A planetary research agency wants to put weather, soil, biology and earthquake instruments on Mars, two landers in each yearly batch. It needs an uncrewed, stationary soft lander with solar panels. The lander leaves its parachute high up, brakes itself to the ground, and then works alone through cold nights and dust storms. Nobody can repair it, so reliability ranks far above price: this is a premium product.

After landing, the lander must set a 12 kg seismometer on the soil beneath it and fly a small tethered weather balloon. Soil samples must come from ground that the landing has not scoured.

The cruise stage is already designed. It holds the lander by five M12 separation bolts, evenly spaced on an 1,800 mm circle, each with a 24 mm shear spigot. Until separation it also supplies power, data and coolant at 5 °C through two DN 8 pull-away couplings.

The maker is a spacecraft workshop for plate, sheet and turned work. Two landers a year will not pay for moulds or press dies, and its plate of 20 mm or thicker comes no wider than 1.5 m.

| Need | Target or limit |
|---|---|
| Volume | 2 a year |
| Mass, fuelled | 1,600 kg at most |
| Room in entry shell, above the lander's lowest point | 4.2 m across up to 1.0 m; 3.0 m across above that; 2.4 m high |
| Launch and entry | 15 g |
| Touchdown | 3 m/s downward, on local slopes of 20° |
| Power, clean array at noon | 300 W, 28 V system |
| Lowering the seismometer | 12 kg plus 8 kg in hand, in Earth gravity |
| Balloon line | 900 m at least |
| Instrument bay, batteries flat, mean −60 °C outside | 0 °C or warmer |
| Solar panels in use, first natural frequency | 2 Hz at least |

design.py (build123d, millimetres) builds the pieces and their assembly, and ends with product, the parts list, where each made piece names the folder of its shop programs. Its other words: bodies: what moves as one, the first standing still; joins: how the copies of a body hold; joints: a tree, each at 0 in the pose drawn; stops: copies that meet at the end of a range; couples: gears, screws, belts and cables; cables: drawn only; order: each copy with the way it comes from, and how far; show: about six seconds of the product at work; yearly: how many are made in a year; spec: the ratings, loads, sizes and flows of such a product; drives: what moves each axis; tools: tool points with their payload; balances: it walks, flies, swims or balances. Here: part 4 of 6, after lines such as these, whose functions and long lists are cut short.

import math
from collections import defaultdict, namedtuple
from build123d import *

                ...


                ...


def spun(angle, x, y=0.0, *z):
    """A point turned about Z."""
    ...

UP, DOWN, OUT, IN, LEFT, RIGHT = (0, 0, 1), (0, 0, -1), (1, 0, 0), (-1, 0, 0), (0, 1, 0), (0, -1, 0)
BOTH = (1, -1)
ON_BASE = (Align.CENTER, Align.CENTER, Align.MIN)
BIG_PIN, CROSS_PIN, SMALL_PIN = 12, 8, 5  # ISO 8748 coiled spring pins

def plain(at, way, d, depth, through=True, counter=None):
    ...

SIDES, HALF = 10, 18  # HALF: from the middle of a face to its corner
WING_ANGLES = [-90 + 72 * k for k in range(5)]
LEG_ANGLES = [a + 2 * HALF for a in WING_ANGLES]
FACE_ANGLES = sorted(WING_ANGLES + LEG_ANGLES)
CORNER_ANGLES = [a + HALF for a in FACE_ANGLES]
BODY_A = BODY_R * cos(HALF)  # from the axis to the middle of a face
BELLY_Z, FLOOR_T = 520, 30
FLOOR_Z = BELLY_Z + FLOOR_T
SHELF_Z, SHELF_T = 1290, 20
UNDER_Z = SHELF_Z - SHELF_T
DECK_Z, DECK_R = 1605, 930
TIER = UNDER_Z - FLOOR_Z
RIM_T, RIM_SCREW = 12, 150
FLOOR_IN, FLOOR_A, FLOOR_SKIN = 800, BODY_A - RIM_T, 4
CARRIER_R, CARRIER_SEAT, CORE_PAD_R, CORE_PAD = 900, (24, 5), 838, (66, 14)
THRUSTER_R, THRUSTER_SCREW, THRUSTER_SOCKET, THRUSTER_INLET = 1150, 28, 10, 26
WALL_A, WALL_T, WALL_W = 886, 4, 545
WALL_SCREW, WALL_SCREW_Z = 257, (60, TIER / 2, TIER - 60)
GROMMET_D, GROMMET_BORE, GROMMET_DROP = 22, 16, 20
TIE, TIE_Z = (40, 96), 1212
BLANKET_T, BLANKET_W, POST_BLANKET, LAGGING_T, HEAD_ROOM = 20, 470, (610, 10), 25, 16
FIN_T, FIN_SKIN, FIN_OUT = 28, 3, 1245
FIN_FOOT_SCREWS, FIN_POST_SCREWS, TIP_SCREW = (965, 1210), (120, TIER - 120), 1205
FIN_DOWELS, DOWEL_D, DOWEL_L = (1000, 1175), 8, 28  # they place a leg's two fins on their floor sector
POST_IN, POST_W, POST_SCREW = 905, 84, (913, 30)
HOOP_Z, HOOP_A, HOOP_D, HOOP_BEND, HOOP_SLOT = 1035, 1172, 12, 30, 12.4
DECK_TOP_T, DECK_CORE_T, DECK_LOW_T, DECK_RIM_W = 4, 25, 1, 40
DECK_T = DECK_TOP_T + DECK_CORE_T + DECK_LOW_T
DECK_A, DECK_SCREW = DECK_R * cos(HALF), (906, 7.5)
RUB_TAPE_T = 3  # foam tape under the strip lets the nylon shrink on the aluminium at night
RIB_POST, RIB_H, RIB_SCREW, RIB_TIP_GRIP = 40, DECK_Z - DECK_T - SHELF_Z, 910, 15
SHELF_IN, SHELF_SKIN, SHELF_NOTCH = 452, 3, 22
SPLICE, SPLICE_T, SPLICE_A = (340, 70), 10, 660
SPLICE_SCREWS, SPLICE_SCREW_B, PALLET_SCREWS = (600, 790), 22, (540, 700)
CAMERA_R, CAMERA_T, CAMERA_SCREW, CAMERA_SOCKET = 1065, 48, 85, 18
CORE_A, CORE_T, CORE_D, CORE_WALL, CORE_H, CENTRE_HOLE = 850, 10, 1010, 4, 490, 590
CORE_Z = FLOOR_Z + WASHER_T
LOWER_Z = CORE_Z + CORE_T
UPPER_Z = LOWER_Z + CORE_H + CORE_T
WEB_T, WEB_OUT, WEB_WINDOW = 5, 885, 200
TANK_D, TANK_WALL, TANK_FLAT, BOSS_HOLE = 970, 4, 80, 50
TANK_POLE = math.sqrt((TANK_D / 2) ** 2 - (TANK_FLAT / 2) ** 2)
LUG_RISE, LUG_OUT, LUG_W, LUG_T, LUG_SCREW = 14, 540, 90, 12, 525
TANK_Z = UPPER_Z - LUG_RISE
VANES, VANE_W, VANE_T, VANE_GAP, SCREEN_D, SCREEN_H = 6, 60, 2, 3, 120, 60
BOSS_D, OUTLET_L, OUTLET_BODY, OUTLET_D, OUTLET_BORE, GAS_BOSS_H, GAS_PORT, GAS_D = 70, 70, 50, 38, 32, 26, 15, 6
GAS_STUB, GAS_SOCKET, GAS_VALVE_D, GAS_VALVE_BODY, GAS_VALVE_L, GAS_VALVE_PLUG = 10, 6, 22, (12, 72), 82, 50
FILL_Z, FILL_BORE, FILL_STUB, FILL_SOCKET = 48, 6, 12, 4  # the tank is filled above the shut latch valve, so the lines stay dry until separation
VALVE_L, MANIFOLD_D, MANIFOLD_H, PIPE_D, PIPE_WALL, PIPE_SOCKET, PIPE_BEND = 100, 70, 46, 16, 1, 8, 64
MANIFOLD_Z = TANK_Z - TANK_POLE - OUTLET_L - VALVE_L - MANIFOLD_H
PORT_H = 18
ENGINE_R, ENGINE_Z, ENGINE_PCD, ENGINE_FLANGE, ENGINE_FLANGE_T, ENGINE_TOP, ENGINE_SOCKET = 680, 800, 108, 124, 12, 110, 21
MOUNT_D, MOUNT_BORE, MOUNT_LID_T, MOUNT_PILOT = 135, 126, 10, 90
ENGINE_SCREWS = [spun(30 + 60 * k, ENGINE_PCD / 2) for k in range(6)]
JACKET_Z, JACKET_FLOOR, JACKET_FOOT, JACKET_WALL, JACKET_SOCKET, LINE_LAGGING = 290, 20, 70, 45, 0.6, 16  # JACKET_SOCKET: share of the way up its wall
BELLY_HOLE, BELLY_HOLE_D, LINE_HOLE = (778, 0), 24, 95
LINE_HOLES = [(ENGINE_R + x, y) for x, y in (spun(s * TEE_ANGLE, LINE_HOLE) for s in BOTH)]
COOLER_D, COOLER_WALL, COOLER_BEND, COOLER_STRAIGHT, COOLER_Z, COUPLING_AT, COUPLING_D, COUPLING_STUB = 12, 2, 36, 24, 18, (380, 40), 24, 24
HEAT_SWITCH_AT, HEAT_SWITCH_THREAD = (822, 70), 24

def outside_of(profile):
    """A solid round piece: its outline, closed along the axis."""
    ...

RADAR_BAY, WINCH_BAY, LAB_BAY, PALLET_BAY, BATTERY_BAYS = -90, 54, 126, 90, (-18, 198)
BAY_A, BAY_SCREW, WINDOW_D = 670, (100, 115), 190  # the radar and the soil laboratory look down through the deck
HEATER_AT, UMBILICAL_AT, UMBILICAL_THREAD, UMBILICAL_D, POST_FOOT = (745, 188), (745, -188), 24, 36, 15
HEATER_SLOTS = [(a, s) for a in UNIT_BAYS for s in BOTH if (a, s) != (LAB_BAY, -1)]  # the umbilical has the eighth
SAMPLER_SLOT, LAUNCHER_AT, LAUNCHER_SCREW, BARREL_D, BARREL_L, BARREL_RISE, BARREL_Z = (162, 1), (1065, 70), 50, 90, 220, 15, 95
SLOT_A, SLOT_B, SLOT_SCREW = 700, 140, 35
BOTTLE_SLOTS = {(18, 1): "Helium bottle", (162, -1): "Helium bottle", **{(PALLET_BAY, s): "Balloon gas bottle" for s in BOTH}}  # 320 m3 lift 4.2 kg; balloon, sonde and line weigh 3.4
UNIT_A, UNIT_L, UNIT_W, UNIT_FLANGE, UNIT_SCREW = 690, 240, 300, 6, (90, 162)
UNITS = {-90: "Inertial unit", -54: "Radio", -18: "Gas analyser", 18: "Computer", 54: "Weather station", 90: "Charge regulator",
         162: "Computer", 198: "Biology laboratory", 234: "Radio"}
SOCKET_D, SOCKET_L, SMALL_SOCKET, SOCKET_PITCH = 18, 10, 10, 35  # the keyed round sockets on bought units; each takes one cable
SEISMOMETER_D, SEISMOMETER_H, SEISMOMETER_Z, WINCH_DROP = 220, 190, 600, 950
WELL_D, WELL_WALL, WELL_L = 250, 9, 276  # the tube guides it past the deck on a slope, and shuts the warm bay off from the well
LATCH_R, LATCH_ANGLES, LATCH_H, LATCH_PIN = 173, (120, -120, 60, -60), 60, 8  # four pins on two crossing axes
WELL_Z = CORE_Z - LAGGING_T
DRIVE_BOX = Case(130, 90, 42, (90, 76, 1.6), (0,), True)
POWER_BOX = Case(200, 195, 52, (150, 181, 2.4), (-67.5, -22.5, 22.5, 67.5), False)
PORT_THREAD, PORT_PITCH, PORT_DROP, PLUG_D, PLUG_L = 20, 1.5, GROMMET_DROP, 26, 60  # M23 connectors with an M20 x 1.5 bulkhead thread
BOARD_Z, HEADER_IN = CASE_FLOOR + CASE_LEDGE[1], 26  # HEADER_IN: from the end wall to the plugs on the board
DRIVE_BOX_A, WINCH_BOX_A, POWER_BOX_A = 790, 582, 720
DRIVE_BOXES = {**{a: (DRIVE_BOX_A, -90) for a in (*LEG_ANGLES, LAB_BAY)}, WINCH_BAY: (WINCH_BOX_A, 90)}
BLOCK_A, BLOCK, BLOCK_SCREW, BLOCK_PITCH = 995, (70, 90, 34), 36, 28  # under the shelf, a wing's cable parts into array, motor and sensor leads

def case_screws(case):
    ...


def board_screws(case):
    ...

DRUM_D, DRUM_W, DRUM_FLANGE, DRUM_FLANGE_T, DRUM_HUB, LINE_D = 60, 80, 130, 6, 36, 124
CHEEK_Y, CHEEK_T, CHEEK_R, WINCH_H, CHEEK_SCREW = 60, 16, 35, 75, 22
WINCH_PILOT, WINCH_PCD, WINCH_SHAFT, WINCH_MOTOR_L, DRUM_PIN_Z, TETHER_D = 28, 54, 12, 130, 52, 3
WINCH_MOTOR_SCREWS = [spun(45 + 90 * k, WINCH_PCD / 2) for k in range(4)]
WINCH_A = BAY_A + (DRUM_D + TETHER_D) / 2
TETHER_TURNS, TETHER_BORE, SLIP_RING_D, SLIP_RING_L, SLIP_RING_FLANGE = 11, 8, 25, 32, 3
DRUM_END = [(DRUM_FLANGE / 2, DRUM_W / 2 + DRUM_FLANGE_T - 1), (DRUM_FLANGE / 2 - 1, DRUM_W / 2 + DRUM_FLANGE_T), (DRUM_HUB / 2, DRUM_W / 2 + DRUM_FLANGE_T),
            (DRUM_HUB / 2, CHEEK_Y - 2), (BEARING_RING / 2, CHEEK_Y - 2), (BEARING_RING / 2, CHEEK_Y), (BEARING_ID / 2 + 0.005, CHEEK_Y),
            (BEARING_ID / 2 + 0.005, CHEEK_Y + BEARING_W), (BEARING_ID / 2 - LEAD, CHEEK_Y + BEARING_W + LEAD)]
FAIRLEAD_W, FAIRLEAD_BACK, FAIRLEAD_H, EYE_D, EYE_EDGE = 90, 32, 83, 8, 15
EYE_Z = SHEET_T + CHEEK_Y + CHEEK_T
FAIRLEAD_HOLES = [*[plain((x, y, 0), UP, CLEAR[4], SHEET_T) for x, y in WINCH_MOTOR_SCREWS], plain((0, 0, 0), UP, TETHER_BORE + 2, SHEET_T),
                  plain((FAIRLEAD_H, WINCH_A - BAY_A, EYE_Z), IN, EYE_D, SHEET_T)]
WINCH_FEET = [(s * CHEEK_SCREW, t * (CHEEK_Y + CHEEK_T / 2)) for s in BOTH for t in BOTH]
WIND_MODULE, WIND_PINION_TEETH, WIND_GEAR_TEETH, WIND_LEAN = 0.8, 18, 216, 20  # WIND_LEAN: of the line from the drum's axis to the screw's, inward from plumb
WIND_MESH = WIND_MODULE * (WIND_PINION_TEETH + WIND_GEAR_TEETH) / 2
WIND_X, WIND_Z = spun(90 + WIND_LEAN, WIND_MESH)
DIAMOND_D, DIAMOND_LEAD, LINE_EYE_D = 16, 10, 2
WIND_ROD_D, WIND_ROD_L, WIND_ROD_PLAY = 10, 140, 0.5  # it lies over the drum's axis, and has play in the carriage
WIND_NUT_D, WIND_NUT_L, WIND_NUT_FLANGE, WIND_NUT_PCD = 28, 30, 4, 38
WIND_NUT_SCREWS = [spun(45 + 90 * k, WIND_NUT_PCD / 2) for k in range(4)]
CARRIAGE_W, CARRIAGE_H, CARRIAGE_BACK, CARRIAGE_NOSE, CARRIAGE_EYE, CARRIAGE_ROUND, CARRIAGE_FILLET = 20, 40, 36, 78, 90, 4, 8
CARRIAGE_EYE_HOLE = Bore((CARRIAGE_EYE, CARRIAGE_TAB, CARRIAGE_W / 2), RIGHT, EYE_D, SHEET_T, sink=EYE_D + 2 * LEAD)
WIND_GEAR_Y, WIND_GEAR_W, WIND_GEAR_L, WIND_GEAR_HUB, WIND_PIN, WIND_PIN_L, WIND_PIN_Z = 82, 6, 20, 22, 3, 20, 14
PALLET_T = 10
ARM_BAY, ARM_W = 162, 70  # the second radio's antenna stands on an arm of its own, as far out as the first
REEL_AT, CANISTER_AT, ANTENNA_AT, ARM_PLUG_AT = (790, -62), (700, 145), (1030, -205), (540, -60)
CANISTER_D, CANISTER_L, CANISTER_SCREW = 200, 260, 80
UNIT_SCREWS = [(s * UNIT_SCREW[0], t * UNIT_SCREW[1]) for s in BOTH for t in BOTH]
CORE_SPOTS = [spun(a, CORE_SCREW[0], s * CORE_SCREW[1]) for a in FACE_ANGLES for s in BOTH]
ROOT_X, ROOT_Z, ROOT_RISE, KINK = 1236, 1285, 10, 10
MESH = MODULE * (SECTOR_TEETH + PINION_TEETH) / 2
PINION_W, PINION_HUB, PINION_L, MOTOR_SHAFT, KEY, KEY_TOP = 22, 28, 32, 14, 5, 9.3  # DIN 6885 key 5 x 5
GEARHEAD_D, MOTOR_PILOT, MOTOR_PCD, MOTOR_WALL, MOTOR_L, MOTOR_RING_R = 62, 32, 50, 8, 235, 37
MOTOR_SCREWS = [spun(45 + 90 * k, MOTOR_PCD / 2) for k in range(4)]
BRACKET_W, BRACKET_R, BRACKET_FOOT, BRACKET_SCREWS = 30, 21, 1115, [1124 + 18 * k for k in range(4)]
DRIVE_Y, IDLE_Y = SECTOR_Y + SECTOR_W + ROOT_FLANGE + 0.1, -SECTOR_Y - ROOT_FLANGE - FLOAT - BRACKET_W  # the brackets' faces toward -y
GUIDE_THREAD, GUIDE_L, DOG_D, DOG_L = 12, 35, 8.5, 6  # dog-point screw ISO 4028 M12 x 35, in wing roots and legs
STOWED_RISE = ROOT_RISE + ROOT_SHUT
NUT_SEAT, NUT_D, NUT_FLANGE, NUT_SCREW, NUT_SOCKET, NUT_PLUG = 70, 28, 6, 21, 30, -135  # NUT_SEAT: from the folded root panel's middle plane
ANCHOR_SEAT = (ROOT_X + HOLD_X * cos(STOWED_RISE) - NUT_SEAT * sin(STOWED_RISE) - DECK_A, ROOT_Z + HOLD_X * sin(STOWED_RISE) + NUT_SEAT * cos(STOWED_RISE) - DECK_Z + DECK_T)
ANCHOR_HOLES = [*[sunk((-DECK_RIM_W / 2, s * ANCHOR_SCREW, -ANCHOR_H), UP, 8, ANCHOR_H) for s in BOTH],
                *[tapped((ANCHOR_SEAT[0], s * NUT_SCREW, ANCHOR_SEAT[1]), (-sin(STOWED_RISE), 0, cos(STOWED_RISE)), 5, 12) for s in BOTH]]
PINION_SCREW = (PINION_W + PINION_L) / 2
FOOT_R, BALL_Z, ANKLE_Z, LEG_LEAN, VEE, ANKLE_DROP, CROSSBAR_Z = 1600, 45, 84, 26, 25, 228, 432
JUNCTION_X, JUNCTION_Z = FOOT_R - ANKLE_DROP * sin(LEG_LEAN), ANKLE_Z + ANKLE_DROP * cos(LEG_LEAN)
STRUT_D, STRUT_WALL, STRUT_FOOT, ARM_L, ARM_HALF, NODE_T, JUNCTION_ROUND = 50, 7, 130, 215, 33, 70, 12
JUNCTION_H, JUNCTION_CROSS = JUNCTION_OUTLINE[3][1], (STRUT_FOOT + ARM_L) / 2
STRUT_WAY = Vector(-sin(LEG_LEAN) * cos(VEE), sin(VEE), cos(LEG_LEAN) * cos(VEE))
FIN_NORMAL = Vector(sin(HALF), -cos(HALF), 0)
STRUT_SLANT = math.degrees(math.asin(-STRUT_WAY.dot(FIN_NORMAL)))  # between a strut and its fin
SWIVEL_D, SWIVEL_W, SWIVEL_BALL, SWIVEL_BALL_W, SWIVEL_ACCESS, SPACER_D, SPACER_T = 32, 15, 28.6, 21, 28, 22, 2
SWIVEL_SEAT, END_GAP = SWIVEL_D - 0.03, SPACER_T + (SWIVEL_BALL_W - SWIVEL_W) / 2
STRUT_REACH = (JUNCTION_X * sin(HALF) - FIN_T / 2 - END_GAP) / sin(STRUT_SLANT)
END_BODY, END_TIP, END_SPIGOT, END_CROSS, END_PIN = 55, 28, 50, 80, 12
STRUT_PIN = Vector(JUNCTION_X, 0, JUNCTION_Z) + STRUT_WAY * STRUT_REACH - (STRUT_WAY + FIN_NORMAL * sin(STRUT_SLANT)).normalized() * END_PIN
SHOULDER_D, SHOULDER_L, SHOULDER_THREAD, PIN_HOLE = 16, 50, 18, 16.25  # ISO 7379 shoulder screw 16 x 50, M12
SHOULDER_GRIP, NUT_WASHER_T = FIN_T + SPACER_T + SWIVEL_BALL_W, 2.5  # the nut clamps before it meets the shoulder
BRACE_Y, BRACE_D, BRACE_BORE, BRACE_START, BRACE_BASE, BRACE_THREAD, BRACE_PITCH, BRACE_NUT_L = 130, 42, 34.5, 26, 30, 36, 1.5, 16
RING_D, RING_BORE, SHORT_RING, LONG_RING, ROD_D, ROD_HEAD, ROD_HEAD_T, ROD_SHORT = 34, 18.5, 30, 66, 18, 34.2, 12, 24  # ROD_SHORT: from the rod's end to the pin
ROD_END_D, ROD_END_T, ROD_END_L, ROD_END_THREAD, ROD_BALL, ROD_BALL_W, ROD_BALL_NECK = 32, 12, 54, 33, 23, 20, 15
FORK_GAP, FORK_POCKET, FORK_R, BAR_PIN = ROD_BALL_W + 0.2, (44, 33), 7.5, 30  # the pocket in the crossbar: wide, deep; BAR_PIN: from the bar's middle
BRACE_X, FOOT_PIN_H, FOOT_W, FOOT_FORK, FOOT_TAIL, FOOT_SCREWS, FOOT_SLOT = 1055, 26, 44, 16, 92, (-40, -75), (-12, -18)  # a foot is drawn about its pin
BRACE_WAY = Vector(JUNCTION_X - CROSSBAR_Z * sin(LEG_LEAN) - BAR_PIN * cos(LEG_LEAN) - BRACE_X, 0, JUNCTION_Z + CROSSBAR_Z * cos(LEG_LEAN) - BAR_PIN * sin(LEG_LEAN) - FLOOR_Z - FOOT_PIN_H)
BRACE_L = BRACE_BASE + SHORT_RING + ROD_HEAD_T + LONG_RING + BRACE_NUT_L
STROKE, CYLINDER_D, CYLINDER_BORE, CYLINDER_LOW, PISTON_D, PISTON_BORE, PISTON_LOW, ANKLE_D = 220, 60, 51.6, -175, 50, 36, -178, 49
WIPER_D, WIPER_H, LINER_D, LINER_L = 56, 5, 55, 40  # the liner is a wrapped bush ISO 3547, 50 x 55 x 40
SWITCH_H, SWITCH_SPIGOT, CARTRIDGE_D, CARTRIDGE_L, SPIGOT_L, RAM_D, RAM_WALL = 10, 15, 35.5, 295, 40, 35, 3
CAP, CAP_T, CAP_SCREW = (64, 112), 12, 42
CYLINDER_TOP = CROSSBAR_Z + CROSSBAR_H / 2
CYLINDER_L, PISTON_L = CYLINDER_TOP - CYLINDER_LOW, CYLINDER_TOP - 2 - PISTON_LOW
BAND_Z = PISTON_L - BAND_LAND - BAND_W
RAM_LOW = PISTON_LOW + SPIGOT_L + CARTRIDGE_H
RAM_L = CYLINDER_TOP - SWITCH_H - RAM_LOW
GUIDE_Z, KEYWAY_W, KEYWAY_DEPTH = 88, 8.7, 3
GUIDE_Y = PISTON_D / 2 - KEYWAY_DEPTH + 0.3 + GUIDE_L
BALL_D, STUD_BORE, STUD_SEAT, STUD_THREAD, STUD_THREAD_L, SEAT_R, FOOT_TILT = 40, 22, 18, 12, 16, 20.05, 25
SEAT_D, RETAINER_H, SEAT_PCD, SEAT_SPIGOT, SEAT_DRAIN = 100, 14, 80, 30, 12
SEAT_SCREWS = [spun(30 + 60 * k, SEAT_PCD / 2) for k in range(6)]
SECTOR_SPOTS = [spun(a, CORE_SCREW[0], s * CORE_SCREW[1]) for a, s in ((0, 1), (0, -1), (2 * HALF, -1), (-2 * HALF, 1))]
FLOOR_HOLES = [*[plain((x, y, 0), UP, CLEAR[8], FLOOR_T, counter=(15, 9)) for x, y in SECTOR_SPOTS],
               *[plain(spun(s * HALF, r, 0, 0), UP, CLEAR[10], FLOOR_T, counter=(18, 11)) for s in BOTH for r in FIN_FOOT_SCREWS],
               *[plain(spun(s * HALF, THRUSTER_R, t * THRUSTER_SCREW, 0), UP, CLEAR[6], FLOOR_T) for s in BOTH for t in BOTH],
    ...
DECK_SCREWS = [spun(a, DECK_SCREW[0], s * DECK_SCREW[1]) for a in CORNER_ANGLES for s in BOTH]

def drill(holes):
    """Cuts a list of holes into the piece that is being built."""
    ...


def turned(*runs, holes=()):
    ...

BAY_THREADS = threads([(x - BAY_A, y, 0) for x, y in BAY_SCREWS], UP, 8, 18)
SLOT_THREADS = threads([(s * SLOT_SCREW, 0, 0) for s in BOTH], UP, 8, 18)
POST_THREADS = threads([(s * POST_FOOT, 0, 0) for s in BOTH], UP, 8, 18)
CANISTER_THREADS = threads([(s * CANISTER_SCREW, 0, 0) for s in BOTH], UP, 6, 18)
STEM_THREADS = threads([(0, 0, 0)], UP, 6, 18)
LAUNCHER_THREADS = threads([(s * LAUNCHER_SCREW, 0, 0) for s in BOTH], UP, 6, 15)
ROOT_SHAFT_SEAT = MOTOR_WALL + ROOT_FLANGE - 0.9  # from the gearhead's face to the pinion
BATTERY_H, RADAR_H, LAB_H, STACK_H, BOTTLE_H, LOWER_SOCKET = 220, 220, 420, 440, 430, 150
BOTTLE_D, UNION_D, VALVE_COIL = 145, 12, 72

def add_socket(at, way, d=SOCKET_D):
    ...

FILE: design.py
def make_bottle():
    with BuildPart() as bottle:
        Cylinder(BOTTLE_D / 2, BOTTLE_H - 40, align=ON_BASE)
        fillet(bottle.edges().sort_by(Axis.Z)[-1], 50)
        Cylinder(20, BOTTLE_H, align=ON_BASE)  # regulator and valve
        add_socket((20, 0, BOTTLE_H - 25), OUT, UNION_D)
        drill(SLOT_THREADS)
    return bottle.part


def make_seismometer():
    with BuildPart() as case:
        with Locations((0, 0, 20)):
            Cylinder(SEISMOMETER_D / 2, SEISMOMETER_H - 45, align=ON_BASE)
        fillet(case.edges().sort_by(Axis.Z)[-1], 50)
        with PolarLocations(85, 3):
            Cone(4, 14, 20, align=ON_BASE)
        with Locations((0, 0, 100)):
            Cylinder(10, SEISMOMETER_H - 100, align=ON_BASE)  # tether gland
        drill([plain(spun(a, SEISMOMETER_D / 2, 0, LATCH_H), spun(a, *IN), LATCH_PIN + 0.2, 14, False) for a in LATCH_ANGLES])  # for the launch latches' pins
    return case.part


def make_launch_latch():
    with BuildPart() as latch:
        height = SEISMOMETER_Z + LATCH_H - LOWER_Z
        Box(50, 30, height + 15, align=ON_BASE)
        add(Solid.make_cylinder(11, 65, Plane((0, 25, height), z_dir=RIGHT)))
        add(Solid.make_cylinder(LATCH_PIN / 2, 7, Plane((0, -40, height), z_dir=RIGHT)))
        add_socket((0, 0, height + 15), UP, SMALL_SOCKET)
        drill(POST_THREADS)
    return latch.part


def make_balloon_canister():
    with BuildPart() as canister:
        add(Solid.make_cylinder(CANISTER_D / 2, CANISTER_L, Plane((-CANISTER_L / 2, 0, CANISTER_D / 2 + 15), z_dir=OUT)))
        add(Solid.make_cylinder(CANISTER_D / 2 + 4, 12, Plane((CANISTER_L / 2 - 12, 0, CANISTER_D / 2 + 15), z_dir=OUT)))  # lid
        with GridLocations(2 * CANISTER_SCREW, 0, 2, 1):
            Box(30, 110, 50, align=ON_BASE)
        add_socket((-CANISTER_L / 2, -50, CANISTER_D / 2 - 15), IN, SMALL_SOCKET)  # lid release
        drill(CANISTER_THREADS)
    return canister.part


def make_antenna():
    return turned(outside_of([(30, 0), (30, 30), (18, 35), (18, 200), (10, 210)]), holes=STEM_THREADS)


def make_arm_plug():
    return turned(outside_of([(20, 0), (20, 35), (14, 35), (14, 55), (17, 55), (17, 70)]), holes=STEM_THREADS)


# ================================================================ assembly, in the order of the work
places, bodies = defaultdict(list), {"frame": []}
joins, joints, stops, couples, drives, cables, order = [], [], [], [], [], [], []


def frame(origin, z, x=None):
    return Plane(origin, z_dir=z, x_dir=x).location


def face(angle, z=0.0):
    """x points out through the face, or the corner, at that angle."""
    return Rot(0, 0, angle) * Pos(0, 0, z)


def point(base, at=(0, 0, 0)):
    return [round(v, 3) for v in (base * Pos(*at)).position]


def heading(base, way):
    return [round(v, 6) for v in (Location((0, 0, 0), base.orientation) * Pos(*way)).position.normalized()]


def copy(piece, place, body="frame"):
    places[piece].append(place)
    bodies.setdefault(body, []).append(f"{piece}-{len(places[piece])}")
    return bodies[body][-1]


def join(kind, first, *others):
    joins.extend([first, other, kind] for other in others)


class Bench:
    """A sequence of steps: the lander's own, or that of a group which is built aside."""

    def __init__(self, name=None, body="frame"):
        self.name, self.body, self.steps = name, body, [] if name else order

    def step(self, copies, base, way, travel):
        self.steps.append({"put": list(copies), **({"from": heading(base, way), "travel": travel} if self.steps else {})})

    def put(self, piece, base, place, way=UP, travel=100, body=None):
        name = copy(piece, base * place, body or self.body)
        self.step([name], base, way, travel)
        return name

    def put_all(self, piece, base, spots, way, travel):
        names = [copy(piece, base * Pos(*at), self.body) for at in spots]
        self.step(names, base, way, travel)
        return names

    def screws(self, kind, d, length, base, spots, way, body=None):
        """Screws whose heads bear at the spots and lie toward way. All are A4-80, and every thread takes locking compound."""
        names = [copy(f"{kind} screw M{d}x{length}", base * frame(at, way), body or self.body) for at in spots]
        self.step(names, base, way, length + 5)
        return names

    def by_way_of(self, base, *moves):
        """The last step's copies come in round a corner; the moves run from their place outward."""
        self.steps[-1] = {"put": self.steps[-1]["put"], "path": [[round(v * Vector(move).length, 3) for v in heading(base, move)] for move in moves]}

    def cross_pin(self, d, length, base, middle, way, into, body=None):
        """A spring pin driven in from way; it grips in each of the pieces that it passes."""
        name = self.put(f"Spring pin {d}x{length}", base, frame(middle, way) * Pos(0, 0, -length / 2), way, length + 15, body)
        join("press", name, *into)
        return name

    def mount(self, group, base, way, travel):
        self.steps.append({"group": group.name, "steps": group.steps})
        first = all("group" in step for step in self.steps)
        self.steps.append({"put": ["@" + group.name], **({} if first else {"from": heading(base, way), "travel": travel})})


WORLD = Location()
lander = Bench()

# ---------------------------------------------------------------- floor
for a in LEG_ANGLES:
    sector = lander.put("Floor sector", face(a, BELLY_Z), WORLD, UP, 50)
    join("press", sector, *lander.put_all("Dowel", face(a, FLOOR_Z - DOWEL_L / 2), [spun(s * HALF, r) for s in BOTH for r in FIN_DOWELS], UP, 20))
    join("glue", sector, *lander.put_all("Insulating washer", face(a, FLOOR_Z), SECTOR_SPOTS, UP, 20))
    join("glue", sector, lander.put("Core pad", face(a + HALF, FLOOR_Z), Pos(CORE_PAD_R, 0, 0), UP, 20))
for a in FACE_ANGLES:
    lander.put("Rim bar", face(a, BELLY_Z + FLOOR_T / 2), Pos(BODY_A - RIM_T / 2, 0, 0), OUT, 50)
    lander.screws("Countersunk", 6, 25, face(a, BELLY_Z + FLOOR_T / 2), [(BODY_A, s * RIM_SCREW, 0) for s in BOTH], OUT)

# ---------------------------------------------------------------- core: TIG welded, then drilled
core = Bench("core")
lower_deck = core.put("Lower deck", WORLD, Pos(0, 0, CORE_Z))
core_cylinder = core.put("Core cylinder", WORLD, Pos(0, 0, LOWER_Z), UP, 50)
COOLER = face(LAB_BAY, LOWER_Z)
couplings = core.put_all("Coolant coupling", COOLER, [(COUPLING_AT[0], s * COUPLING_AT[1], 0) for s in BOTH], UP, 70)
join("weld", lower_deck, *couplings)
join("weld", core.put("Coolant pipe", COOLER, Pos(0, 0, COOLER_Z), UP, CORE_H), core_cylinder, *couplings)
for a in LEG_ANGLES:
    join("weld", core.put("Engine mount", face(a, LOWER_Z), Pos(ENGINE_R, 0, 0), UP, 30), lower_deck, core.put("Mount lid", face(a, ENGINE_Z), Pos(ENGINE_R, 0, 0), UP, 30))
upper_deck = core.put("Upper deck", WORLD, Pos(0, 0, UPPER_Z - CORE_T), UP, 50)
join("weld", core_cylinder, lower_deck, upper_deck)
for a in CORNER_ANGLES:
    join("weld", core.put("Web", face(a, LOWER_Z), frame((0, WEB_T / 2, 0), RIGHT, OUT), OUT, 420), core_cylinder, lower_deck, upper_deck)
floor_blanket = core.put("Floor blanket", WORLD, Pos(0, 0, WELL_Z), DOWN, 40)
join("glue", floor_blanket, lower_deck)
lander.mount(core, WORLD, UP, 50)
lander.screws("Cap", 8, 35, WORLD, [(x, y, BELLY_Z + FLOOR_HOLES[0].counter[1]) for x, y in CORE_SPOTS], DOWN)
for a in LEG_ANGLES:
    lander.put_all("Belly grommet", face(a, CORE_Z), [BELLY_HOLE, *LINE_HOLES], UP, 30)
lander.put("Umbilical socket", face(LAB_BAY, CORE_Z), Pos(*UMBILICAL_AT), DOWN, 60)


# ---------------------------------------------------------------- tank, valve and feed: TIG and orbital welds
def build_tank_half(name, base, fitting):
    """base: the tank's centre, z toward the half's pole."""
    bench = Bench(name)
    shell, boss = bench.put("Tank shell", base, WORLD), bench.put(fitting, base, Pos(0, 0, TANK_POLE), UP, 30)
    join("weld", shell, boss)
    return bench, shell, boss


tank, SUMP, DOME = Bench("tank"), face(LEG_ANGLES[0], TANK_Z) * Rot(180, 0, 0), face(PALLET_BAY, TANK_Z)
bench, lower_shell, outlet = build_tank_half("lower tank", SUMP, "Outlet boss")
for k in range(VANES):
    join("weld", lower_shell, bench.put("Tank vane", SUMP * Rot(0, 0, 360 / VANES * k), frame((0, VANE_T / 2, 0), RIGHT, OUT), DOWN, 500))
join("weld", lower_shell, bench.put("Outlet screen", SUMP, Pos(0, 0, math.sqrt((TANK_D / 2 - TANK_WALL) ** 2 - SCREEN_D ** 2 / 4)) * Rot(180, 0, 0), DOWN, 500))
tank.mount(bench, WORLD, UP, 0)
bench, upper_shell, gas_boss = build_tank_half("upper tank", DOME, "Gas boss")
for (a, _), piece in BOTTLE_SLOTS.items():
    if piece == "Helium bottle":
        join("weld", gas_boss, bench.put("Gas valve", face(a, TANK_Z + TANK_POLE + GAS_PORT), frame((BOSS_D / 2 - GAS_SOCKET, 0, 0), OUT, LEFT), OUT, 30))
tank.mount(bench, WORLD, UP, 50)
tank.steps[-1] |= {"from": list(UP), "travel": 50}
join("weld", upper_shell, lower_shell, *[tank.put("Tank lug", face(a, UPPER_Z), WORLD, OUT, 30) for a in FACE_ANGLES])
join("glue", lower_shell, tank.put("Tank heater", SUMP, WORLD, UP, 150))
join("glue", upper_shell, tank.put("Tank cap", DOME, WORLD, UP, 300))
valve = tank.put("Latch valve", face(LEG_ANGLES[2], MANIFOLD_Z + MANIFOLD_H), WORLD, DOWN, 30)
manifold = tank.put("Manifold", face(LEG_ANGLES[0], MANIFOLD_Z), WORLD, DOWN, 30)
join("weld", outlet, valve, tank.put("Fill valve", SUMP, frame((OUTLET_BODY / 2 - FILL_SOCKET, 0, TANK_POLE + FILL_Z), OUT), OUT, 30))
join("weld", manifold, valve, tank.put("Fill valve", WORLD, Pos(0, 0, MANIFOLD_Z) * Rot(180, 0, 0), DOWN, 30))  # this one tests and purges the dry lines
pipes = []
for a in LEG_ANGLES:
    pipes.append(lander.put("Feed pipe", face(a, MANIFOLD_Z + PORT_H), Rot(90, 0, 0)))
    lander.by_way_of(face(a), (-160, 0, 0), (0, 0, 750))
lander.mount(tank, WORLD, UP, 800)
lander.steps[-1]["aside"] = {pipe: point(face(a), (PIPE_SOCKET + 1, 0, 0)) for pipe, a in zip(pipes, LEG_ANGLES)}  # then they slide into the manifold
lander.screws("Cap", 8, 20, WORLD, [spun(a, LUG_SCREW, 0, UPPER_Z + LUG_T) for a in FACE_ANGLES], UP)
for n, (a, pipe) in enumerate(zip(LEG_ANGLES, pipes), 1):
    ENGINE, bench = face(a, ENGINE_Z) * Pos(ENGINE_R, 0, 0), Bench(f"engine {n}")
    engine, chamber = copy("Engine", ENGINE), copy("Engine chamber", ENGINE)
    bench.step([engine, chamber], ENGINE, UP, 0)
    join("glue", chamber, *[bench.put("Engine sleeve", ENGINE * Rot(0, 0, turn), WORLD, LEFT, 80) for turn in (0, 180)])  # ceramic cement
    lander.mount(bench, ENGINE, DOWN, 480)
    lander.screws("Cap", 6, 20, ENGINE, [(x, y, MOUNT_LID_T) for x, y in ENGINE_SCREWS], UP)
    lander.steps[-1]["travel"] = UPPER_Z - ENGINE_Z + 20  # through the upper deck
    join("weld", pipe, manifold, engine)
JACKET = face(SAMPLER_SLOT[0] - HALF, JACKET_Z)
join("glue", floor_blanket, lander.put("Valve jacket", JACKET, WORLD, DOWN, 240))


# ---------------------------------------------------------------- winch, reel and board cases
# A drum's axis frame has z away from the mounting face and y along the drum. The gearmotor lies toward -y.
def cheek_frame(side):
    return frame((0, side * CHEEK_Y, 0), (0, side, 0), (-side, 0, 0))


def fit_bearing(bench, kind, axis, side, shaft, body):
    """Pressed onto its shaft; gives the outer ring."""
    inner, outer = copy(kind + " inner ring", axis * cheek_frame(side), body), copy(kind + " outer ring", axis * cheek_frame(side))
    bench.step([inner, outer], axis, (0, side, 0), 50)
    join("press", inner, shaft)
    return outer


def fit_gearmotor(bench, name, axis, drum):
    motor = axis * frame((0, -CHEEK_Y - CHEEK_T, 0), LEFT, OUT)
    parts = [copy(f"{name.title()} gearmotor", motor), copy(f"{name.title()} motor shaft", motor, name)]
    bench.step(parts, motor, DOWN, 60)
    bench.screws("Cap", 4, 16, motor, [(x, y, -5) for x, y in WINCH_MOTOR_SCREWS], DOWN)
    bench.cross_pin(SMALL_PIN, 28, axis, (0, -DRUM_PIN_Z, 0), OUT, [drum], name)
    joints.append({"name": name, "type": "hinge", "on": "frame", "moves": name, "at": point(axis), "axis": heading(axis, RIGHT)})
    return parts


def wind_on(bench, line, drum):
    bench.steps.append({"put": [line], "in_place": "wound"})
    join("linked", line, drum)

def build_winch(base):
    bench, axis = Bench("winch unit"), base * Pos(0, 0, WINCH_H)
    drum = bench.put("Drum", axis, frame((0, 0, 0), RIGHT, OUT), body="winch")
    for s in BOTH:
        join("press", fit_bearing(bench, "Bearing", axis, s, drum, "winch"), bench.put("Cheek", axis, cheek_frame(s), (0, s, 0), 30))
    parts = fit_gearmotor(bench, "winch", axis, drum)
    fairlead = axis * frame((0, EYE_Z, 0), RIGHT, UP)
    guide = bench.put("Fairlead", fairlead, WORLD, DOWN, 120)
    join("glue", bench.put("Eyelet", fairlead, frame(FAIRLEAD_HOLES[-1].at, OUT), OUT, 20), guide)
    rotor = copy("Slip ring rotor", fairlead * Rot(180, 0, 0), "winch")  # the tether's cores leave the drum through a slip ring
    bench.step([copy("Slip ring", fairlead * Rot(180, 0, 0)), rotor], fairlead, DOWN, 40)
    join("glue", rotor, drum)
    bench.screws("Cap", 4, 20, fairlead, [(x, y, -SLIP_RING_FLANGE) for x, y in WINCH_MOTOR_SCREWS], DOWN)
    wind_on(bench, copy("Tether", axis * frame((0, TETHER_D / 2 + 0.1, 0), LEFT), "winch"), drum)
    return bench, drum, parts, joints[-1]


def build_reel(base):
    bench, axis = Bench("reel unit"), base * Pos(0, 0, WINCH_H)
    GEARS, WIND = axis * frame((0, 0, 0), LEFT, (WIND_X, 0, WIND_Z)), axis * Pos(WIND_X, 0, WIND_Z)
    SCREW, NUT = GEARS * Pos(WIND_MESH, 0, 0) * Rot(0, 0, 180 / WIND_GEAR_TEETH), WIND * frame((0, -CARRIAGE_W / 2, 0), RIGHT, OUT)
    CARRIAGE = NUT * Pos(0, 0, -CARRIAGE_W)

    wind = Bench("level wind", "traverse")
    carriage = wind.put("Traverse carriage", CARRIAGE, WORLD)
    join("glue", wind.put("Traverse eyelet", CARRIAGE, frame(CARRIAGE_EYE_HOLE.at, LEFT), LEFT, 50), carriage)
    screw, nut = copy("Diamond screw", SCREW, "diamond screw"), copy("Traverse nut", NUT, "traverse")
    wind.step([screw, nut], NUT, UP, 130)
    wind.screws("Cap", 4, 16, NUT, [(x, y, WIND_NUT_FLANGE) for x, y in WIND_NUT_SCREWS], UP)
    rings = {s: [fit_bearing(wind, "Traverse bearing", WIND, s, screw, "diamond screw")] for s in BOTH}

    drum = bench.put("Drum", axis, frame((0, 0, 0), RIGHT, OUT), body="reel")
    pinion = bench.put("Traverse pinion", GEARS, Pos(0, 0, DRUM_END[-1][1]), UP, 30, "reel")
    join("press", pinion, drum)
    for s in BOTH:
        rings[s].append(fit_bearing(bench, "Bearing", axis, s, drum, "reel"))
    join("press", bench.put("Left reel cheek", axis, cheek_frame(1), LEFT, 50), *rings[1])
    bench.mount(wind, axis, RIGHT, 60)
    bench.put("Traverse rod", axis, frame((0, WIND_ROD_L / 2, WIND_Z), RIGHT), RIGHT, WIND_ROD_L)
    join("press", bench.put("Right reel cheek", axis, cheek_frame(-1), RIGHT, 30), *rings[-1])
    parts = fit_gearmotor(bench, "reel", axis, drum)
    gear = bench.put("Traverse gear", SCREW, Pos(0, 0, WIND_GEAR_Y), UP, 30, "diamond screw")
    bench.cross_pin(WIND_PIN, WIND_PIN_L, SCREW, (0, 0, WIND_GEAR_Y + WIND_PIN_Z), OUT, [gear, screw], "diamond screw")
    wind_on(bench, copy("Balloon line", axis * frame((0, DRUM_W / 2 - 0.2, 0), RIGHT), "reel"), drum)  # by the reel's own motor, through the eyelet, which so stays in step with the lay

    joints.extend([{"name": "diamond screw", "type": "hinge", "on": "frame", "moves": "diamond screw", "at": point(WIND), "axis": heading(axis, RIGHT)},
                   {"name": "traverse", "type": "slide", "on": "frame", "moves": "traverse", "at": point(WIND), "axis": heading(axis, RIGHT), "range": [-DRUM_W / 2, DRUM_W / 2]}])
    couples.extend([{"follows": "diamond screw", "drive": "reel", "ratio": -WIND_PINION_TEETH / WIND_GEAR_TEETH, "between": [gear, pinion]},
                    {"follows": "traverse", "drive": "diamond screw", "ratio": -DIAMOND_LEAD / 360, "between": [nut, screw], "unit": True}])
    return bench, parts


def fit_case(bench, kind, case, base, aside=None):
    """base: the middle of the open side, z into the structure."""
    group, box = Bench(f"{kind} box {len(places[kind + ' box']) + 1}"), base * Pos(0, 0, -case.h)
    group.put(kind + " box", box, WORLD)
    group.put(kind + " board", box, Pos(0, 0, BOARD_Z), UP, case.h)
    group.screws("Cap", 3, 10, box, [(x, y, BOARD_Z + case.board[2]) for x, y in board_screws(case)], UP)
    for s in BOTH:
        for y in case.ports:
            group.put("Connector", box, frame((s * case.l / 2, y, case.h - PORT_DROP), (s, 0, 0), LEFT), (s, 0, 0), 30)
    bench.mount(group, base, DOWN, 100)
    if case.hung:
        bench.by_way_of(base, (0, 0, -4), aside)
        bench.screws("Countersunk", 5, 25, base, [(x, y, CORE_T) for x, y in case_screws(case)], UP)
    else:
        bench.screws("Cap", 5, case.h + 8, box, [(x, y, 0) for x, y in case_screws(case)], DOWN)


def hang_drive_box(angle):
    at, turn = DRIVE_BOXES[angle]
    fit_case(lander, "Drive", DRIVE_BOX, face(angle, UPPER_Z - CORE_T) * Pos(at, 0, 0) * Rot(0, 0, turn), spun(-turn, 600, 0, 0))


WINCH = face(WINCH_BAY, UPPER_Z - CORE_T) * Pos(WINCH_A, 0, 0) * Rot(180, 0, 0)
hang_drive_box(WINCH_BAY)
bench, winch_drum, parts, winch = build_winch(WINCH)
lander.mount(bench, WINCH, OUT, 300)
lander.screws("Countersunk", 6, 25, WINCH, [(x, y, -CORE_T) for x, y in WINCH_FEET], DOWN)
TETHER_RATE = math.pi * (DRUM_D + TETHER_D) / 360  # mm a degree
winch["range"] = [0, round(WINCH_DROP / TETHER_RATE, 1)]
drives.append({"joint": "winch", "by": parts, "rated": 15, "peak": 22, "speed": round(5 / TETHER_RATE), "brake": True})  # 200 N at 5 mm/s


# ---------------------------------------------------------------- equipment
def stand_on_lower_deck(piece, base, holes, lift=12, turn=0):
    lander.put(piece, base, Rot(0, 0, turn))
    lander.by_way_of(base, (0, 0, lift), (600, 0, 0))
    lander.screws("Cap", 8, 25, base * Rot(0, 0, turn), [(*h.at[:2], -CORE_T) for h in holes], DOWN)


for a in LATCH_ANGLES:
    stand_on_lower_deck("Launch latch", face(WINCH_BAY, LOWER_Z) * Pos(BAY_A, 0, 0) * Pos(*spun(a, LATCH_R)), POST_THREADS, turn=a - 90)
well, WELL = Bench("well"), face(WINCH_BAY, WELL_Z) * Pos(BAY_A, 0, 0)
join("glue", well.put("Well tube", WELL, WORLD), well.put("Well lid", WELL, Pos(0, 0, WELL_L), UP, 30), lower_deck)
lander.mount(well, WELL, DOWN, 350)
SEISMOMETER = face(WINCH_BAY, SEISMOMETER_Z) * Pos(BAY_A, 0, 0)
EYE = point(WINCH, (BAY_A - WINCH_A, 0, WINCH_H + FAIRLEAD_H))
seismometer = lander.put("Seismometer", SEISMOMETER, WORLD, DOWN, 350, "seismometer")
joints.append({"name": "seismometer drop", "type": "cord", "on": "frame", "moves": "seismometer", "at": EYE, "axis": list(DOWN), "range": [0, WINCH_DROP]})
couples.append({"follows": "seismometer drop", "drive": "winch", "ratio": round(TETHER_RATE, 4), "drum": winch_drum})
for a in BATTERY_BAYS:
    stand_on_lower_deck("Battery", face(a, LOWER_Z) * Pos(BAY_A, 0, 0), BAY_THREADS)
stand_on_lower_deck("Soil laboratory", face(LAB_BAY, LOWER_Z) * Pos(BAY_A, 0, 0), BAY_THREADS, 50)
stand_on_lower_deck("Descent radar", face(RADAR_BAY, LOWER_Z) * Pos(BAY_A, 0, 0), BAY_THREADS, 50)
for a, s in HEATER_SLOTS:
    stand_on_lower_deck("Bay heater", face(a, LOWER_Z) * Pos(HEATER_AT[0], s * HEATER_AT[1], 0), POST_THREADS, 20)
for a in WING_ANGLES:
    lander.put("Heat switch", face(a, CORE_Z), Pos(*HEAT_SWITCH_AT), UP, 30)
for a in LEG_ANGLES:
    for s in BOTH:
        piece = "Soil sampler" if (a, s) == SAMPLER_SLOT else BOTTLE_SLOTS.get((a, s), "Experiment stack")
        stand_on_lower_deck(piece, face(a, LOWER_Z) * Pos(SLOT_A, s * SLOT_B, 0), SLOT_THREADS)
for a in (*LEG_ANGLES, LAB_BAY):
    hang_drive_box(a)
for a, unit in UNITS.items():
    lander.put(unit, face(a, UPPER_Z), Pos(UNIT_A, 0, 0), OUT, 320)
    lander.screws("Cap", 6, 16, face(a, UPPER_Z), [(UNIT_A + x, y, UNIT_FLANGE) for x, y in UNIT_SCREWS], UP)
POWER = face(LAB_BAY, UPPER_Z) * frame((POWER_BOX_A, 0, 0), DOWN, LEFT)
fit_case(lander, "Power", POWER_BOX, POWER)

# ---------------------------------------------------------------- fins, side panels and hoop
fins = []
for n, a in enumerate(CORNER_ANGLES, 1):
    bench, CORNER = Bench(f"fin {n}"), face(a, FLOOR_Z)
    fins.append(bench.put("Fin", CORNER, WORLD))
    join("glue", bench.put("Fin cover", CORNER, frame((0, FIN_T / 2, 0), RIGHT, OUT), LEFT, 30), fins[-1])
    post = bench.put("Corner post", CORNER, WORLD, IN, 30)
    bench.screws("Cap", 6, 35, CORNER, [(POST_IN, 0, z) for z in FIN_POST_SCREWS], IN)
    join("glue", bench.put("Harness tie", CORNER, Pos(POST_IN - TIE[0] / 2, 0, TIE_Z - FLOOR_Z), IN, 30), post)
    join("glue", bench.put("Post blanket", CORNER, frame((POST_IN, 0, 3), IN, UP), IN, 30), post)
    lander.mount(bench, CORNER, UP, 750)
    lander.screws("Cap", 10, 40, CORNER, [(r, 0, 11 - FLOOR_T) for r in FIN_FOOT_SCREWS], DOWN)
for n, a in enumerate(FACE_ANGLES, 1):
    # The cable hole is at the top in the wing bays, and at the bottom in the leg bays.
    bench, PANEL = Bench(f"side panel {n}"), face(a, FLOOR_Z + TIER / 2) * frame((WALL_A, 0, 0), OUT, LEFT if a in WING_ANGLES else RIGHT)
    panel = bench.put("Side panel", PANEL, WORLD)
    join("glue", bench.put("Blanket", PANEL, Pos(0, 0, -BLANKET_T), DOWN, 30), panel)
    bench.put("Grommet", PANEL, Pos(0, TIER / 2 - GROMMET_DROP, 0), UP, 20)
    lander.mount(bench, PANEL, UP, 400)
    lander.screws("Button", 5, 16, PANEL, [(s * WALL_SCREW, z - TIER / 2, WALL_T) for s in BOTH for z in WALL_SCREW_Z], UP)
hoop = [lander.put("Hoop rod", face(a, HOOP_Z), WORLD, OUT, 120) for a in LEG_ANGLES]
for k, rod in enumerate(hoop):
    join("weld", rod, hoop[k - 1])  # TIG butt welds close the hoop in its slots
LAUNCHER = face(LAB_BAY, FLOOR_Z) * Pos(*LAUNCHER_AT)
lander.put("Soil head launcher", LAUNCHER, WORLD, OUT, 300)
lander.screws("Cap", 6, 16, LAUNCHER, [(*h.at[:2], -FLOOR_SKIN) for h in LAUNCHER_THREADS], DOWN)
lander.steps[-1]["travel"] = FLOOR_T + 20

# ---------------------------------------------------------------- shelf, with ribs, root drives and cameras
shelf = Bench("shelf")
sectors = [shelf.put("Shelf sector", face(a, UNDER_Z), WORLD, UP, 50) for a in WING_ANGLES]
for k, a in enumerate(LEG_ANGLES):
    join("glue", shelf.put("Edge guard", face(a, UNDER_Z), Pos(SHELF_IN, 0, 0), UP, 30), sectors[k], sectors[(k + 1) % 5])
    shelf.put("Shelf splice", face(a, UNDER_Z - SPLICE_T), Pos(SPLICE_A, 0, 0), DOWN, 30)
    shelf.screws("Button", 5, 20, face(a, UNDER_Z - SPLICE_T), [(r, s * SPLICE_SCREW_B, 0) for r in SPLICE_SCREWS for s in BOTH], DOWN)
join("glue", shelf.put("Roof blanket", WORLD, Pos(0, 0, UNDER_Z - LAGGING_T), DOWN, 40), *sectors)
for a in CORNER_ANGLES:
    shelf.put("Upper rib", face(a, SHELF_Z), WORLD, UP, 50)
shelf.screws("Countersunk", 8, 35, WORLD, [spun(a, RIB_SCREW, 0, UNDER_Z) for a in CORNER_ANGLES], DOWN)
CAMERAS = [(LEG_ANGLES[0], 1), (LEG_ANGLES[4], -1)]
for a, s in CAMERAS:
    CAMERA = face(a + s * HALF, UNDER_Z) * Pos(CAMERA_R, -s * CAMERA_T, 0)
    shelf.put("Camera", CAMERA, WORLD, DOWN, 30)
    shelf.screws("Cap", 5, 16, CAMERA, [(t * CAMERA_SCREW, 0, -4) for t in BOTH], DOWN)
    shelf.steps[-1]["travel"] = 200  # alongside the camera


def bracket_frame(angle, y):
    return face(angle) * frame((ROOT_X, y + BRACKET_W, ROOT_Z), RIGHT, OUT)


root_drives = []
for n, a in enumerate(WING_ANGLES, 1):
    bench, BRACKET, pinion_body = Bench(f"root drive {n}"), bracket_frame(a, DRIVE_Y), f"pinion {n}"
    bracket = bench.put("Drive bracket", BRACKET, WORLD)
    for z, way in ((0, UP), (BRACKET_W, DOWN)):
        join("press", bench.put("Root bush", BRACKET, frame((0, 0, z), way), -Vector(way), 30), bracket)
    MOTOR = BRACKET * Pos(0, -MESH, BRACKET_W - MOTOR_WALL)
    parts = [copy("Root gearmotor", MOTOR), copy("Root motor shaft", MOTOR, pinion_body)]
    bench.step(parts, MOTOR, DOWN, 90)
    bench.screws("Countersunk", 5, 16, MOTOR, [(x, y, MOTOR_WALL) for x, y in MOTOR_SCREWS], UP)
    pinion = bench.put("Pinion", MOTOR, Pos(0, 0, ROOT_SHAFT_SEAT), UP, 50, pinion_body)
    bench.screws("Set", 4, 6, MOTOR, [(0, MOTOR_SHAFT / 2 + 6 - 0.005, ROOT_SHAFT_SEAT + PINION_SCREW)], LEFT, pinion_body)
    shelf.mount(bench, face(a), OUT, 200)
    idle = shelf.put("Idle bracket", bracket_frame(a, IDLE_Y), WORLD, OUT, 120)
    shelf.screws("Countersunk", 6, 35, face(a), [(x, y + BRACKET_W / 2, SHELF_Z) for x in BRACKET_SCREWS for y in (DRIVE_Y, IDLE_Y)], UP)
    shelf.put("Junction block", face(a, UNDER_Z), Pos(BLOCK_A, 0, 0), DOWN, 30)
    shelf.screws("Cap", 5, 45, face(a, UNDER_Z), [(BLOCK_A, s * BLOCK_SCREW, -BLOCK[2]) for s in BOTH], DOWN)
    joints.append({"name": pinion_body, "type": "hinge", "on": "frame", "moves": pinion_body, "at": point(MOTOR), "axis": heading(MOTOR, UP)})
    root_drives.append((parts, pinion, idle))
lander.mount(shelf, WORLD, UP, 480)
lander.screws("Countersunk", 6, 35, WORLD, [spun(a, POST_SCREW[0], s * POST_SCREW[1], SHELF_Z) for a in CORNER_ANGLES for s in BOTH], UP)
lander.screws("Countersunk", 8, 50, WORLD, [spun(a, TIP_SCREW, 0, SHELF_Z + RIB_TIP_GRIP) for a in CORNER_ANGLES], UP)

# ---------------------------------------------------------------- balloon pallet, behind the tank
pallet, PALLET_TOP = Bench("pallet"), face(PALLET_BAY, SHELF_Z + PALLET_T)
pallet.put("Pallet", PALLET_TOP, Pos(0, 0, -PALLET_T))
REEL = PALLET_TOP * Pos(*REEL_AT)
bench, parts = build_reel(REEL)
pallet.mount(bench, REEL, UP, 50)
pallet.screws("Countersunk", 6, 25, REEL, [(x, y, -PALLET_T) for x, y in WINCH_FEET], DOWN)
drives.append({"joint": "reel", "by": parts, "rated": 5, "peak": 7.5, "speed": 480, "brake": True})  # 0.5 m/s from the full drum
for piece, at, holes in (("Balloon canister", CANISTER_AT, CANISTER_THREADS), ("Antenna", ANTENNA_AT, STEM_THREADS), ("Arm plug", ARM_PLUG_AT, STEM_THREADS)):
    pallet.put(piece, PALLET_TOP, Pos(*at), UP, 50)
    pallet.screws("Countersunk", 6, 25, PALLET_TOP * Pos(*at), [(*h.at[:2], -PALLET_T) for h in holes], DOWN)
lander.mount(pallet, WORLD, UP, 350)
lander.screws("Cap", 8, 40, PALLET_TOP, [(r, 0, 0) for r in PALLET_SCREWS], UP)
arm, ARM_TOP = Bench("antenna arm"), face(ARM_BAY, SHELF_Z + PALLET_T)
arm.put("Antenna arm", ARM_TOP, Pos(0, 0, -PALLET_T))
arm.put("Antenna", ARM_TOP, Pos(ANTENNA_AT[0], 0, 0), UP, 50)
arm.screws("Countersunk", 6, 25, ARM_TOP, [(ANTENNA_AT[0], 0, -PALLET_T)], DOWN)
lander.mount(arm, WORLD, UP, 350)
lander.screws("Cap", 8, 40, ARM_TOP, [(r, 0, 0) for r in PALLET_SCREWS], UP)

# ---------------------------------------------------------------- deck: a bonded sandwich
deck, DECK_LOW = Bench("deck"), DECK_Z - DECK_T
underskin = deck.put("Deck underskin", WORLD, Pos(0, 0, DECK_LOW))
filling = [deck.put("Deck rim", face(a, DECK_LOW + DECK_LOW_T + DECK_CORE_T / 2), Pos(DECK_A - DECK_RIM_W / 2, 0, 0), UP, 40) for a in FACE_ANGLES]
filling.append(deck.put("Deck honeycomb", WORLD, Pos(0, 0, DECK_LOW + DECK_LOW_T), UP, 40))
join("glue", underskin, *filling)
join("glue", deck.put("Deck top", WORLD, Pos(0, 0, DECK_Z - DECK_TOP_T), UP, 30), *filling)
strip_tape = deck.put("Strip tape", face(PALLET_BAY, DECK_LOW + DECK_LOW_T + DECK_CORE_T / 2), Pos(DECK_A, 0, 0), OUT, 30)
rubbing_strip = deck.put("Rubbing strip", face(PALLET_BAY, DECK_Z - DECK_T / 2), Pos(DECK_A + RUB_TAPE_T, 0, 0), OUT, 30)
join("glue", strip_tape, filling[FACE_ANGLES.index(PALLET_BAY)], rubbing_strip)
release_nuts = []
for a in WING_ANGLES:
    ANCHOR = face(a, DECK_LOW) * Pos(DECK_A, 0, 0)
    NUT = ANCHOR * Pos(ANCHOR_SEAT[0], 0, ANCHOR_SEAT[1]) * Rot(0, -STOWED_RISE, 0) * Rot(180, 0, 0)
    deck.put("Hold-down block", ANCHOR, WORLD, DOWN, 30)
    deck.screws("Countersunk", 8, 50, ANCHOR, [h.at for h in ANCHOR_HOLES if h.sink], DOWN)
    release_nuts.append(deck.put("Release nut", NUT, WORLD, UP, 30))
    deck.screws("Cap", 5, 16, NUT, [(0, s * NUT_SCREW, NUT_FLANGE) for s in BOTH], UP)
lander.mount(deck, WORLD, UP, 100)
lander.screws("Countersunk", 4, 40, WORLD, [(x, y, DECK_Z) for x, y in DECK_SCREWS], UP)


# ---------------------------------------------------------------- legs
def leg_frame(angle):
    return face(angle) * Pos(JUNCTION_X, 0, JUNCTION_Z) * Rot(0, -LEG_LEAN, 0)


def brace_frame(angle, side):
    """At the pin in the foot: z along the brace, x across, y up."""
    return face(angle) * frame((BRACE_X, side * BRACE_Y, FLOOR_Z + FOOT_PIN_H), BRACE_WAY, LEFT)


def fit_brace(leg, angle, side, crossbar):
    BRACE, bench = brace_frame(angle, side), Bench(f"brace {len(places['Brace']) + 1}")
    FOOT, EYE = face(angle, FLOOR_Z + FOOT_PIN_H) * Pos(BRACE_X, side * BRACE_Y, 0), leg_frame(angle) * Pos(-BAR_PIN, side * BRACE_Y, CROSSBAR_Z)
    bench.put("Brace", BRACE, Pos(0, 0, BRACE_START))
    z, balls = BRACE_START + BRACE_BASE, []
    for piece, length in (("Short crush ring", SHORT_RING), ("Brace rod", ROD_HEAD_T), ("Long crush ring", LONG_RING), ("Brace nut", BRACE_NUT_L)):
        bench.put(piece, BRACE, Pos(0, 0, z), UP, BRACE_L)  # the nut is run down until the rings have no play
        z += length
    for END, BALL in ((BRACE * frame((0, 0, 0), DOWN, OUT), FOOT * frame((0, 0, 0), LEFT)), (BRACE * frame((0, 0, BRACE_WAY.length), UP, LEFT), EYE)):
        balls.append(copy("Rod end ball", BALL))
        bench.step([copy("Rod end", END), balls[-1]], END, UP, ROD_END_THREAD + 5)
    leg.mount(bench, EYE, IN, 60)
    leg.cross_pin(BIG_PIN, 40, EYE, (0, 0, 0), UP, [crossbar, balls[1]])
    leg.cross_pin(BIG_PIN, 40, FOOT, (0, 0, 0), (0, side, 0), [leg.put("Brace foot", FOOT, WORLD, IN, 50), balls[0]])

def bolt_through(BAY, HEAD, moves):
    """A shoulder screw with its washer and nut; HEAD: under the screw's head, z toward it. Under a brace, the two come in round a corner."""
    lander.put("Shoulder screw", HEAD, WORLD, UP, SHOULDER_L + SHOULDER_THREAD + 15)
    for piece, depth in (("Washer M12", SHOULDER_GRIP), ("Nut M12", SHOULDER_GRIP + NUT_WASHER_T)):
        lander.put(piece, HEAD, frame((0, 0, -depth), DOWN), DOWN, 45)
        if moves:
            lander.by_way_of(BAY, *moves)


def build_leg(n, angle):
    bench, BAY, LEG, piston_body, pad_body = Bench(f"leg {n}"), face(angle), leg_frame(angle), f"piston {n}", f"pad {n}"
    CROSSBAR, heads = LEG * Pos(0, 0, CROSSBAR_Z), []
    junction = bench.put("Junction", LEG, WORLD)
    cylinder = bench.put("Cylinder", LEG, Pos(0, 0, CYLINDER_LOW), UP, 250)
    crossbar = bench.put("Crossbar", CROSSBAR, WORLD, UP, 40)
    join("glue", cylinder, junction)  # its top only slides into the crossbar
    for s, end in zip(BOTH, ("Left strut end", "Right strut end")):
        STRUT = LEG * Rot(-s * VEE, 0, 0)
        strut = bench.put("Strut", STRUT, Pos(0, 0, STRUT_FOOT), UP, 420)
        way, normal = Vector(STRUT_WAY.X, s * STRUT_WAY.Y, STRUT_WAY.Z), Vector(FIN_NORMAL.X, s * FIN_NORMAL.Y, 0)
        fitting = bench.put(end, BAY, frame(Vector(JUNCTION_X, 0, JUNCTION_Z) + way * STRUT_REACH, way, normal + way * sin(STRUT_SLANT)), way, 60)
        join("glue", strut, junction, crossbar, fitting)
        bench.cross_pin(CROSS_PIN, 65, STRUT, (0, 0, JUNCTION_CROSS), OUT, [junction, strut])
        bench.cross_pin(CROSS_PIN, 65, STRUT, (0, 0, CROSSBAR_Z / cos(VEE)), (0, s, 0), [crossbar, strut])
        bench.cross_pin(CROSS_PIN, 45, STRUT, (0, 0, STRUT_REACH - END_CROSS), OUT, [fitting, strut])
        SEAT = BAY * frame((STRUT_PIN.X, s * STRUT_PIN.Y, STRUT_PIN.Z), -normal)
        ring, ball = (copy(piece, SEAT * Pos(0, 0, -SWIVEL_W / 2)) for piece in ("Strut bearing ring", "Strut bearing ball"))
        bench.step([ring, ball], SEAT, UP, 40)
        join("press", ring, fitting)
        join("glue", bench.put("Bearing spacer", SEAT, Pos(0, 0, END_GAP - SPACER_T), UP, 20), ball)
        fit_brace(bench, angle, s, crossbar)
        heads += [(SEAT * Pos(0, 0, END_GAP + FIN_T), ()),
                  *[(BAY * frame((BRACE_X + x, s * BRACE_Y, BELLY_Z), DOWN), ((0, 0, 20), (0, -s * 60, 0), (700, 0, 0))) for x in FOOT_SCREWS]]
    for piece, z in (("Liner bush", CYLINDER_LOW + WIPER_H), ("Wiper", CYLINDER_LOW)):
        join("press", bench.put(piece, LEG, Pos(0, 0, z), DOWN, 60), cylinder)

    rod = Bench(f"piston rod {n}", piston_body)
    piston, ankle = rod.put("Piston", LEG, Pos(0, 0, PISTON_LOW)), rod.put("Ankle", LEG, Pos(0, 0, -ANKLE_DROP), DOWN, 50)
    rod.cross_pin(CROSS_PIN, 45, LEG, (0, 0, PISTON_LOW + SPIGOT_L / 2), LEFT, [ankle, piston])
    cartridge = rod.put("Crush cartridge", LEG, Pos(0, 0, PISTON_LOW + SPIGOT_L), UP, PISTON_L)
    join("glue", ankle, piston, cartridge)
    rod.steps.append({"put": [copy("Guide band", LEG * Pos(0, 0, PISTON_LOW + BAND_Z), piston_body)], "in_place": "wound"})
    bench.mount(rod, LEG, UP, CYLINDER_L + 80)
    guide = bench.put("Guide screw", LEG, frame((0, GUIDE_Y, GUIDE_Z), LEFT), LEFT, GUIDE_L + 35)  # turned home, then back a sixth of a turn

    lid, TOP = Bench(f"cap {n}"), LEG * Pos(0, 0, CYLINDER_TOP)
    cap, switch = lid.put("Cylinder cap", TOP, WORLD), lid.put("Touchdown switch", TOP, Pos(0, 0, -SWITCH_H), DOWN, 40)
    ram = lid.put("Ram", LEG, Pos(0, 0, RAM_LOW), DOWN, 30)
    join("glue", switch, cap, ram)
    bench.mount(lid, LEG, UP, RAM_L + 30)
    bench.screws("Countersunk", 10, 30, TOP, [(0, s * CAP_SCREW, CAP_T) for s in BOTH], UP)

    foot, FOOT = Bench(f"foot {n}", pad_body), BAY * Pos(FOOT_R, 0, BALL_Z)
    join("weld", foot.put("Footpad", FOOT, Pos(0, 0, -BALL_Z)), foot.put("Ball seat", FOOT, WORLD, UP, 80))  # TIG
    stud = copy("Ball stud", FOOT, piston_body)
    bench.put("Retainer", FOOT, WORLD, DOWN, 30, pad_body)
    bench.step([stud], FOOT, DOWN, 70)
    bench.mount(foot, FOOT, DOWN, 100)
    for s, spots in zip(BOTH, (SEAT_SCREWS[:3], SEAT_SCREWS[3:])):
        bench.screws("Cap", 6, 25, FOOT, [(x, y, RETAINER_H) for x, y in spots], UP, pad_body)
        bench.by_way_of(FOOT, (0, 0, 36), (0, s * 300, 0))

    lander.mount(bench, BAY, OUT, 350)
    for head, moves in heads:
        bolt_through(BAY, head, moves)

    stroke = f"leg {n} stroke"
    joints.append({"name": stroke, "type": "slide", "on": "frame", "moves": piston_body, "at": point(LEG), "axis": heading(LEG, UP), "range": [-STROKE, 0]})
    stops.extend([{"joint": stroke, "at": 0, "between": [cartridge, ram]}, {"joint": stroke, "at": -STROKE, "between": [piston, guide]}])
    joints.append({"name": f"foot {n}", "type": "ball", "on": piston_body, "moves": pad_body, "at": point(FOOT), "axis": list(UP),
                   "range": {"tilt": [-FOOT_TILT, FOOT_TILT], "lean": [-FOOT_TILT, FOOT_TILT], "turn": [-180, 180]}, "holds_by": "load"})  # it hangs level until the ground tilts it


# ---------------------------------------------------------------- thrusters and exhaust shields
def thruster_frame(angle, side):
    return face(angle + side * HALF, BELLY_Z) * Pos(THRUSTER_R, 0, 0)
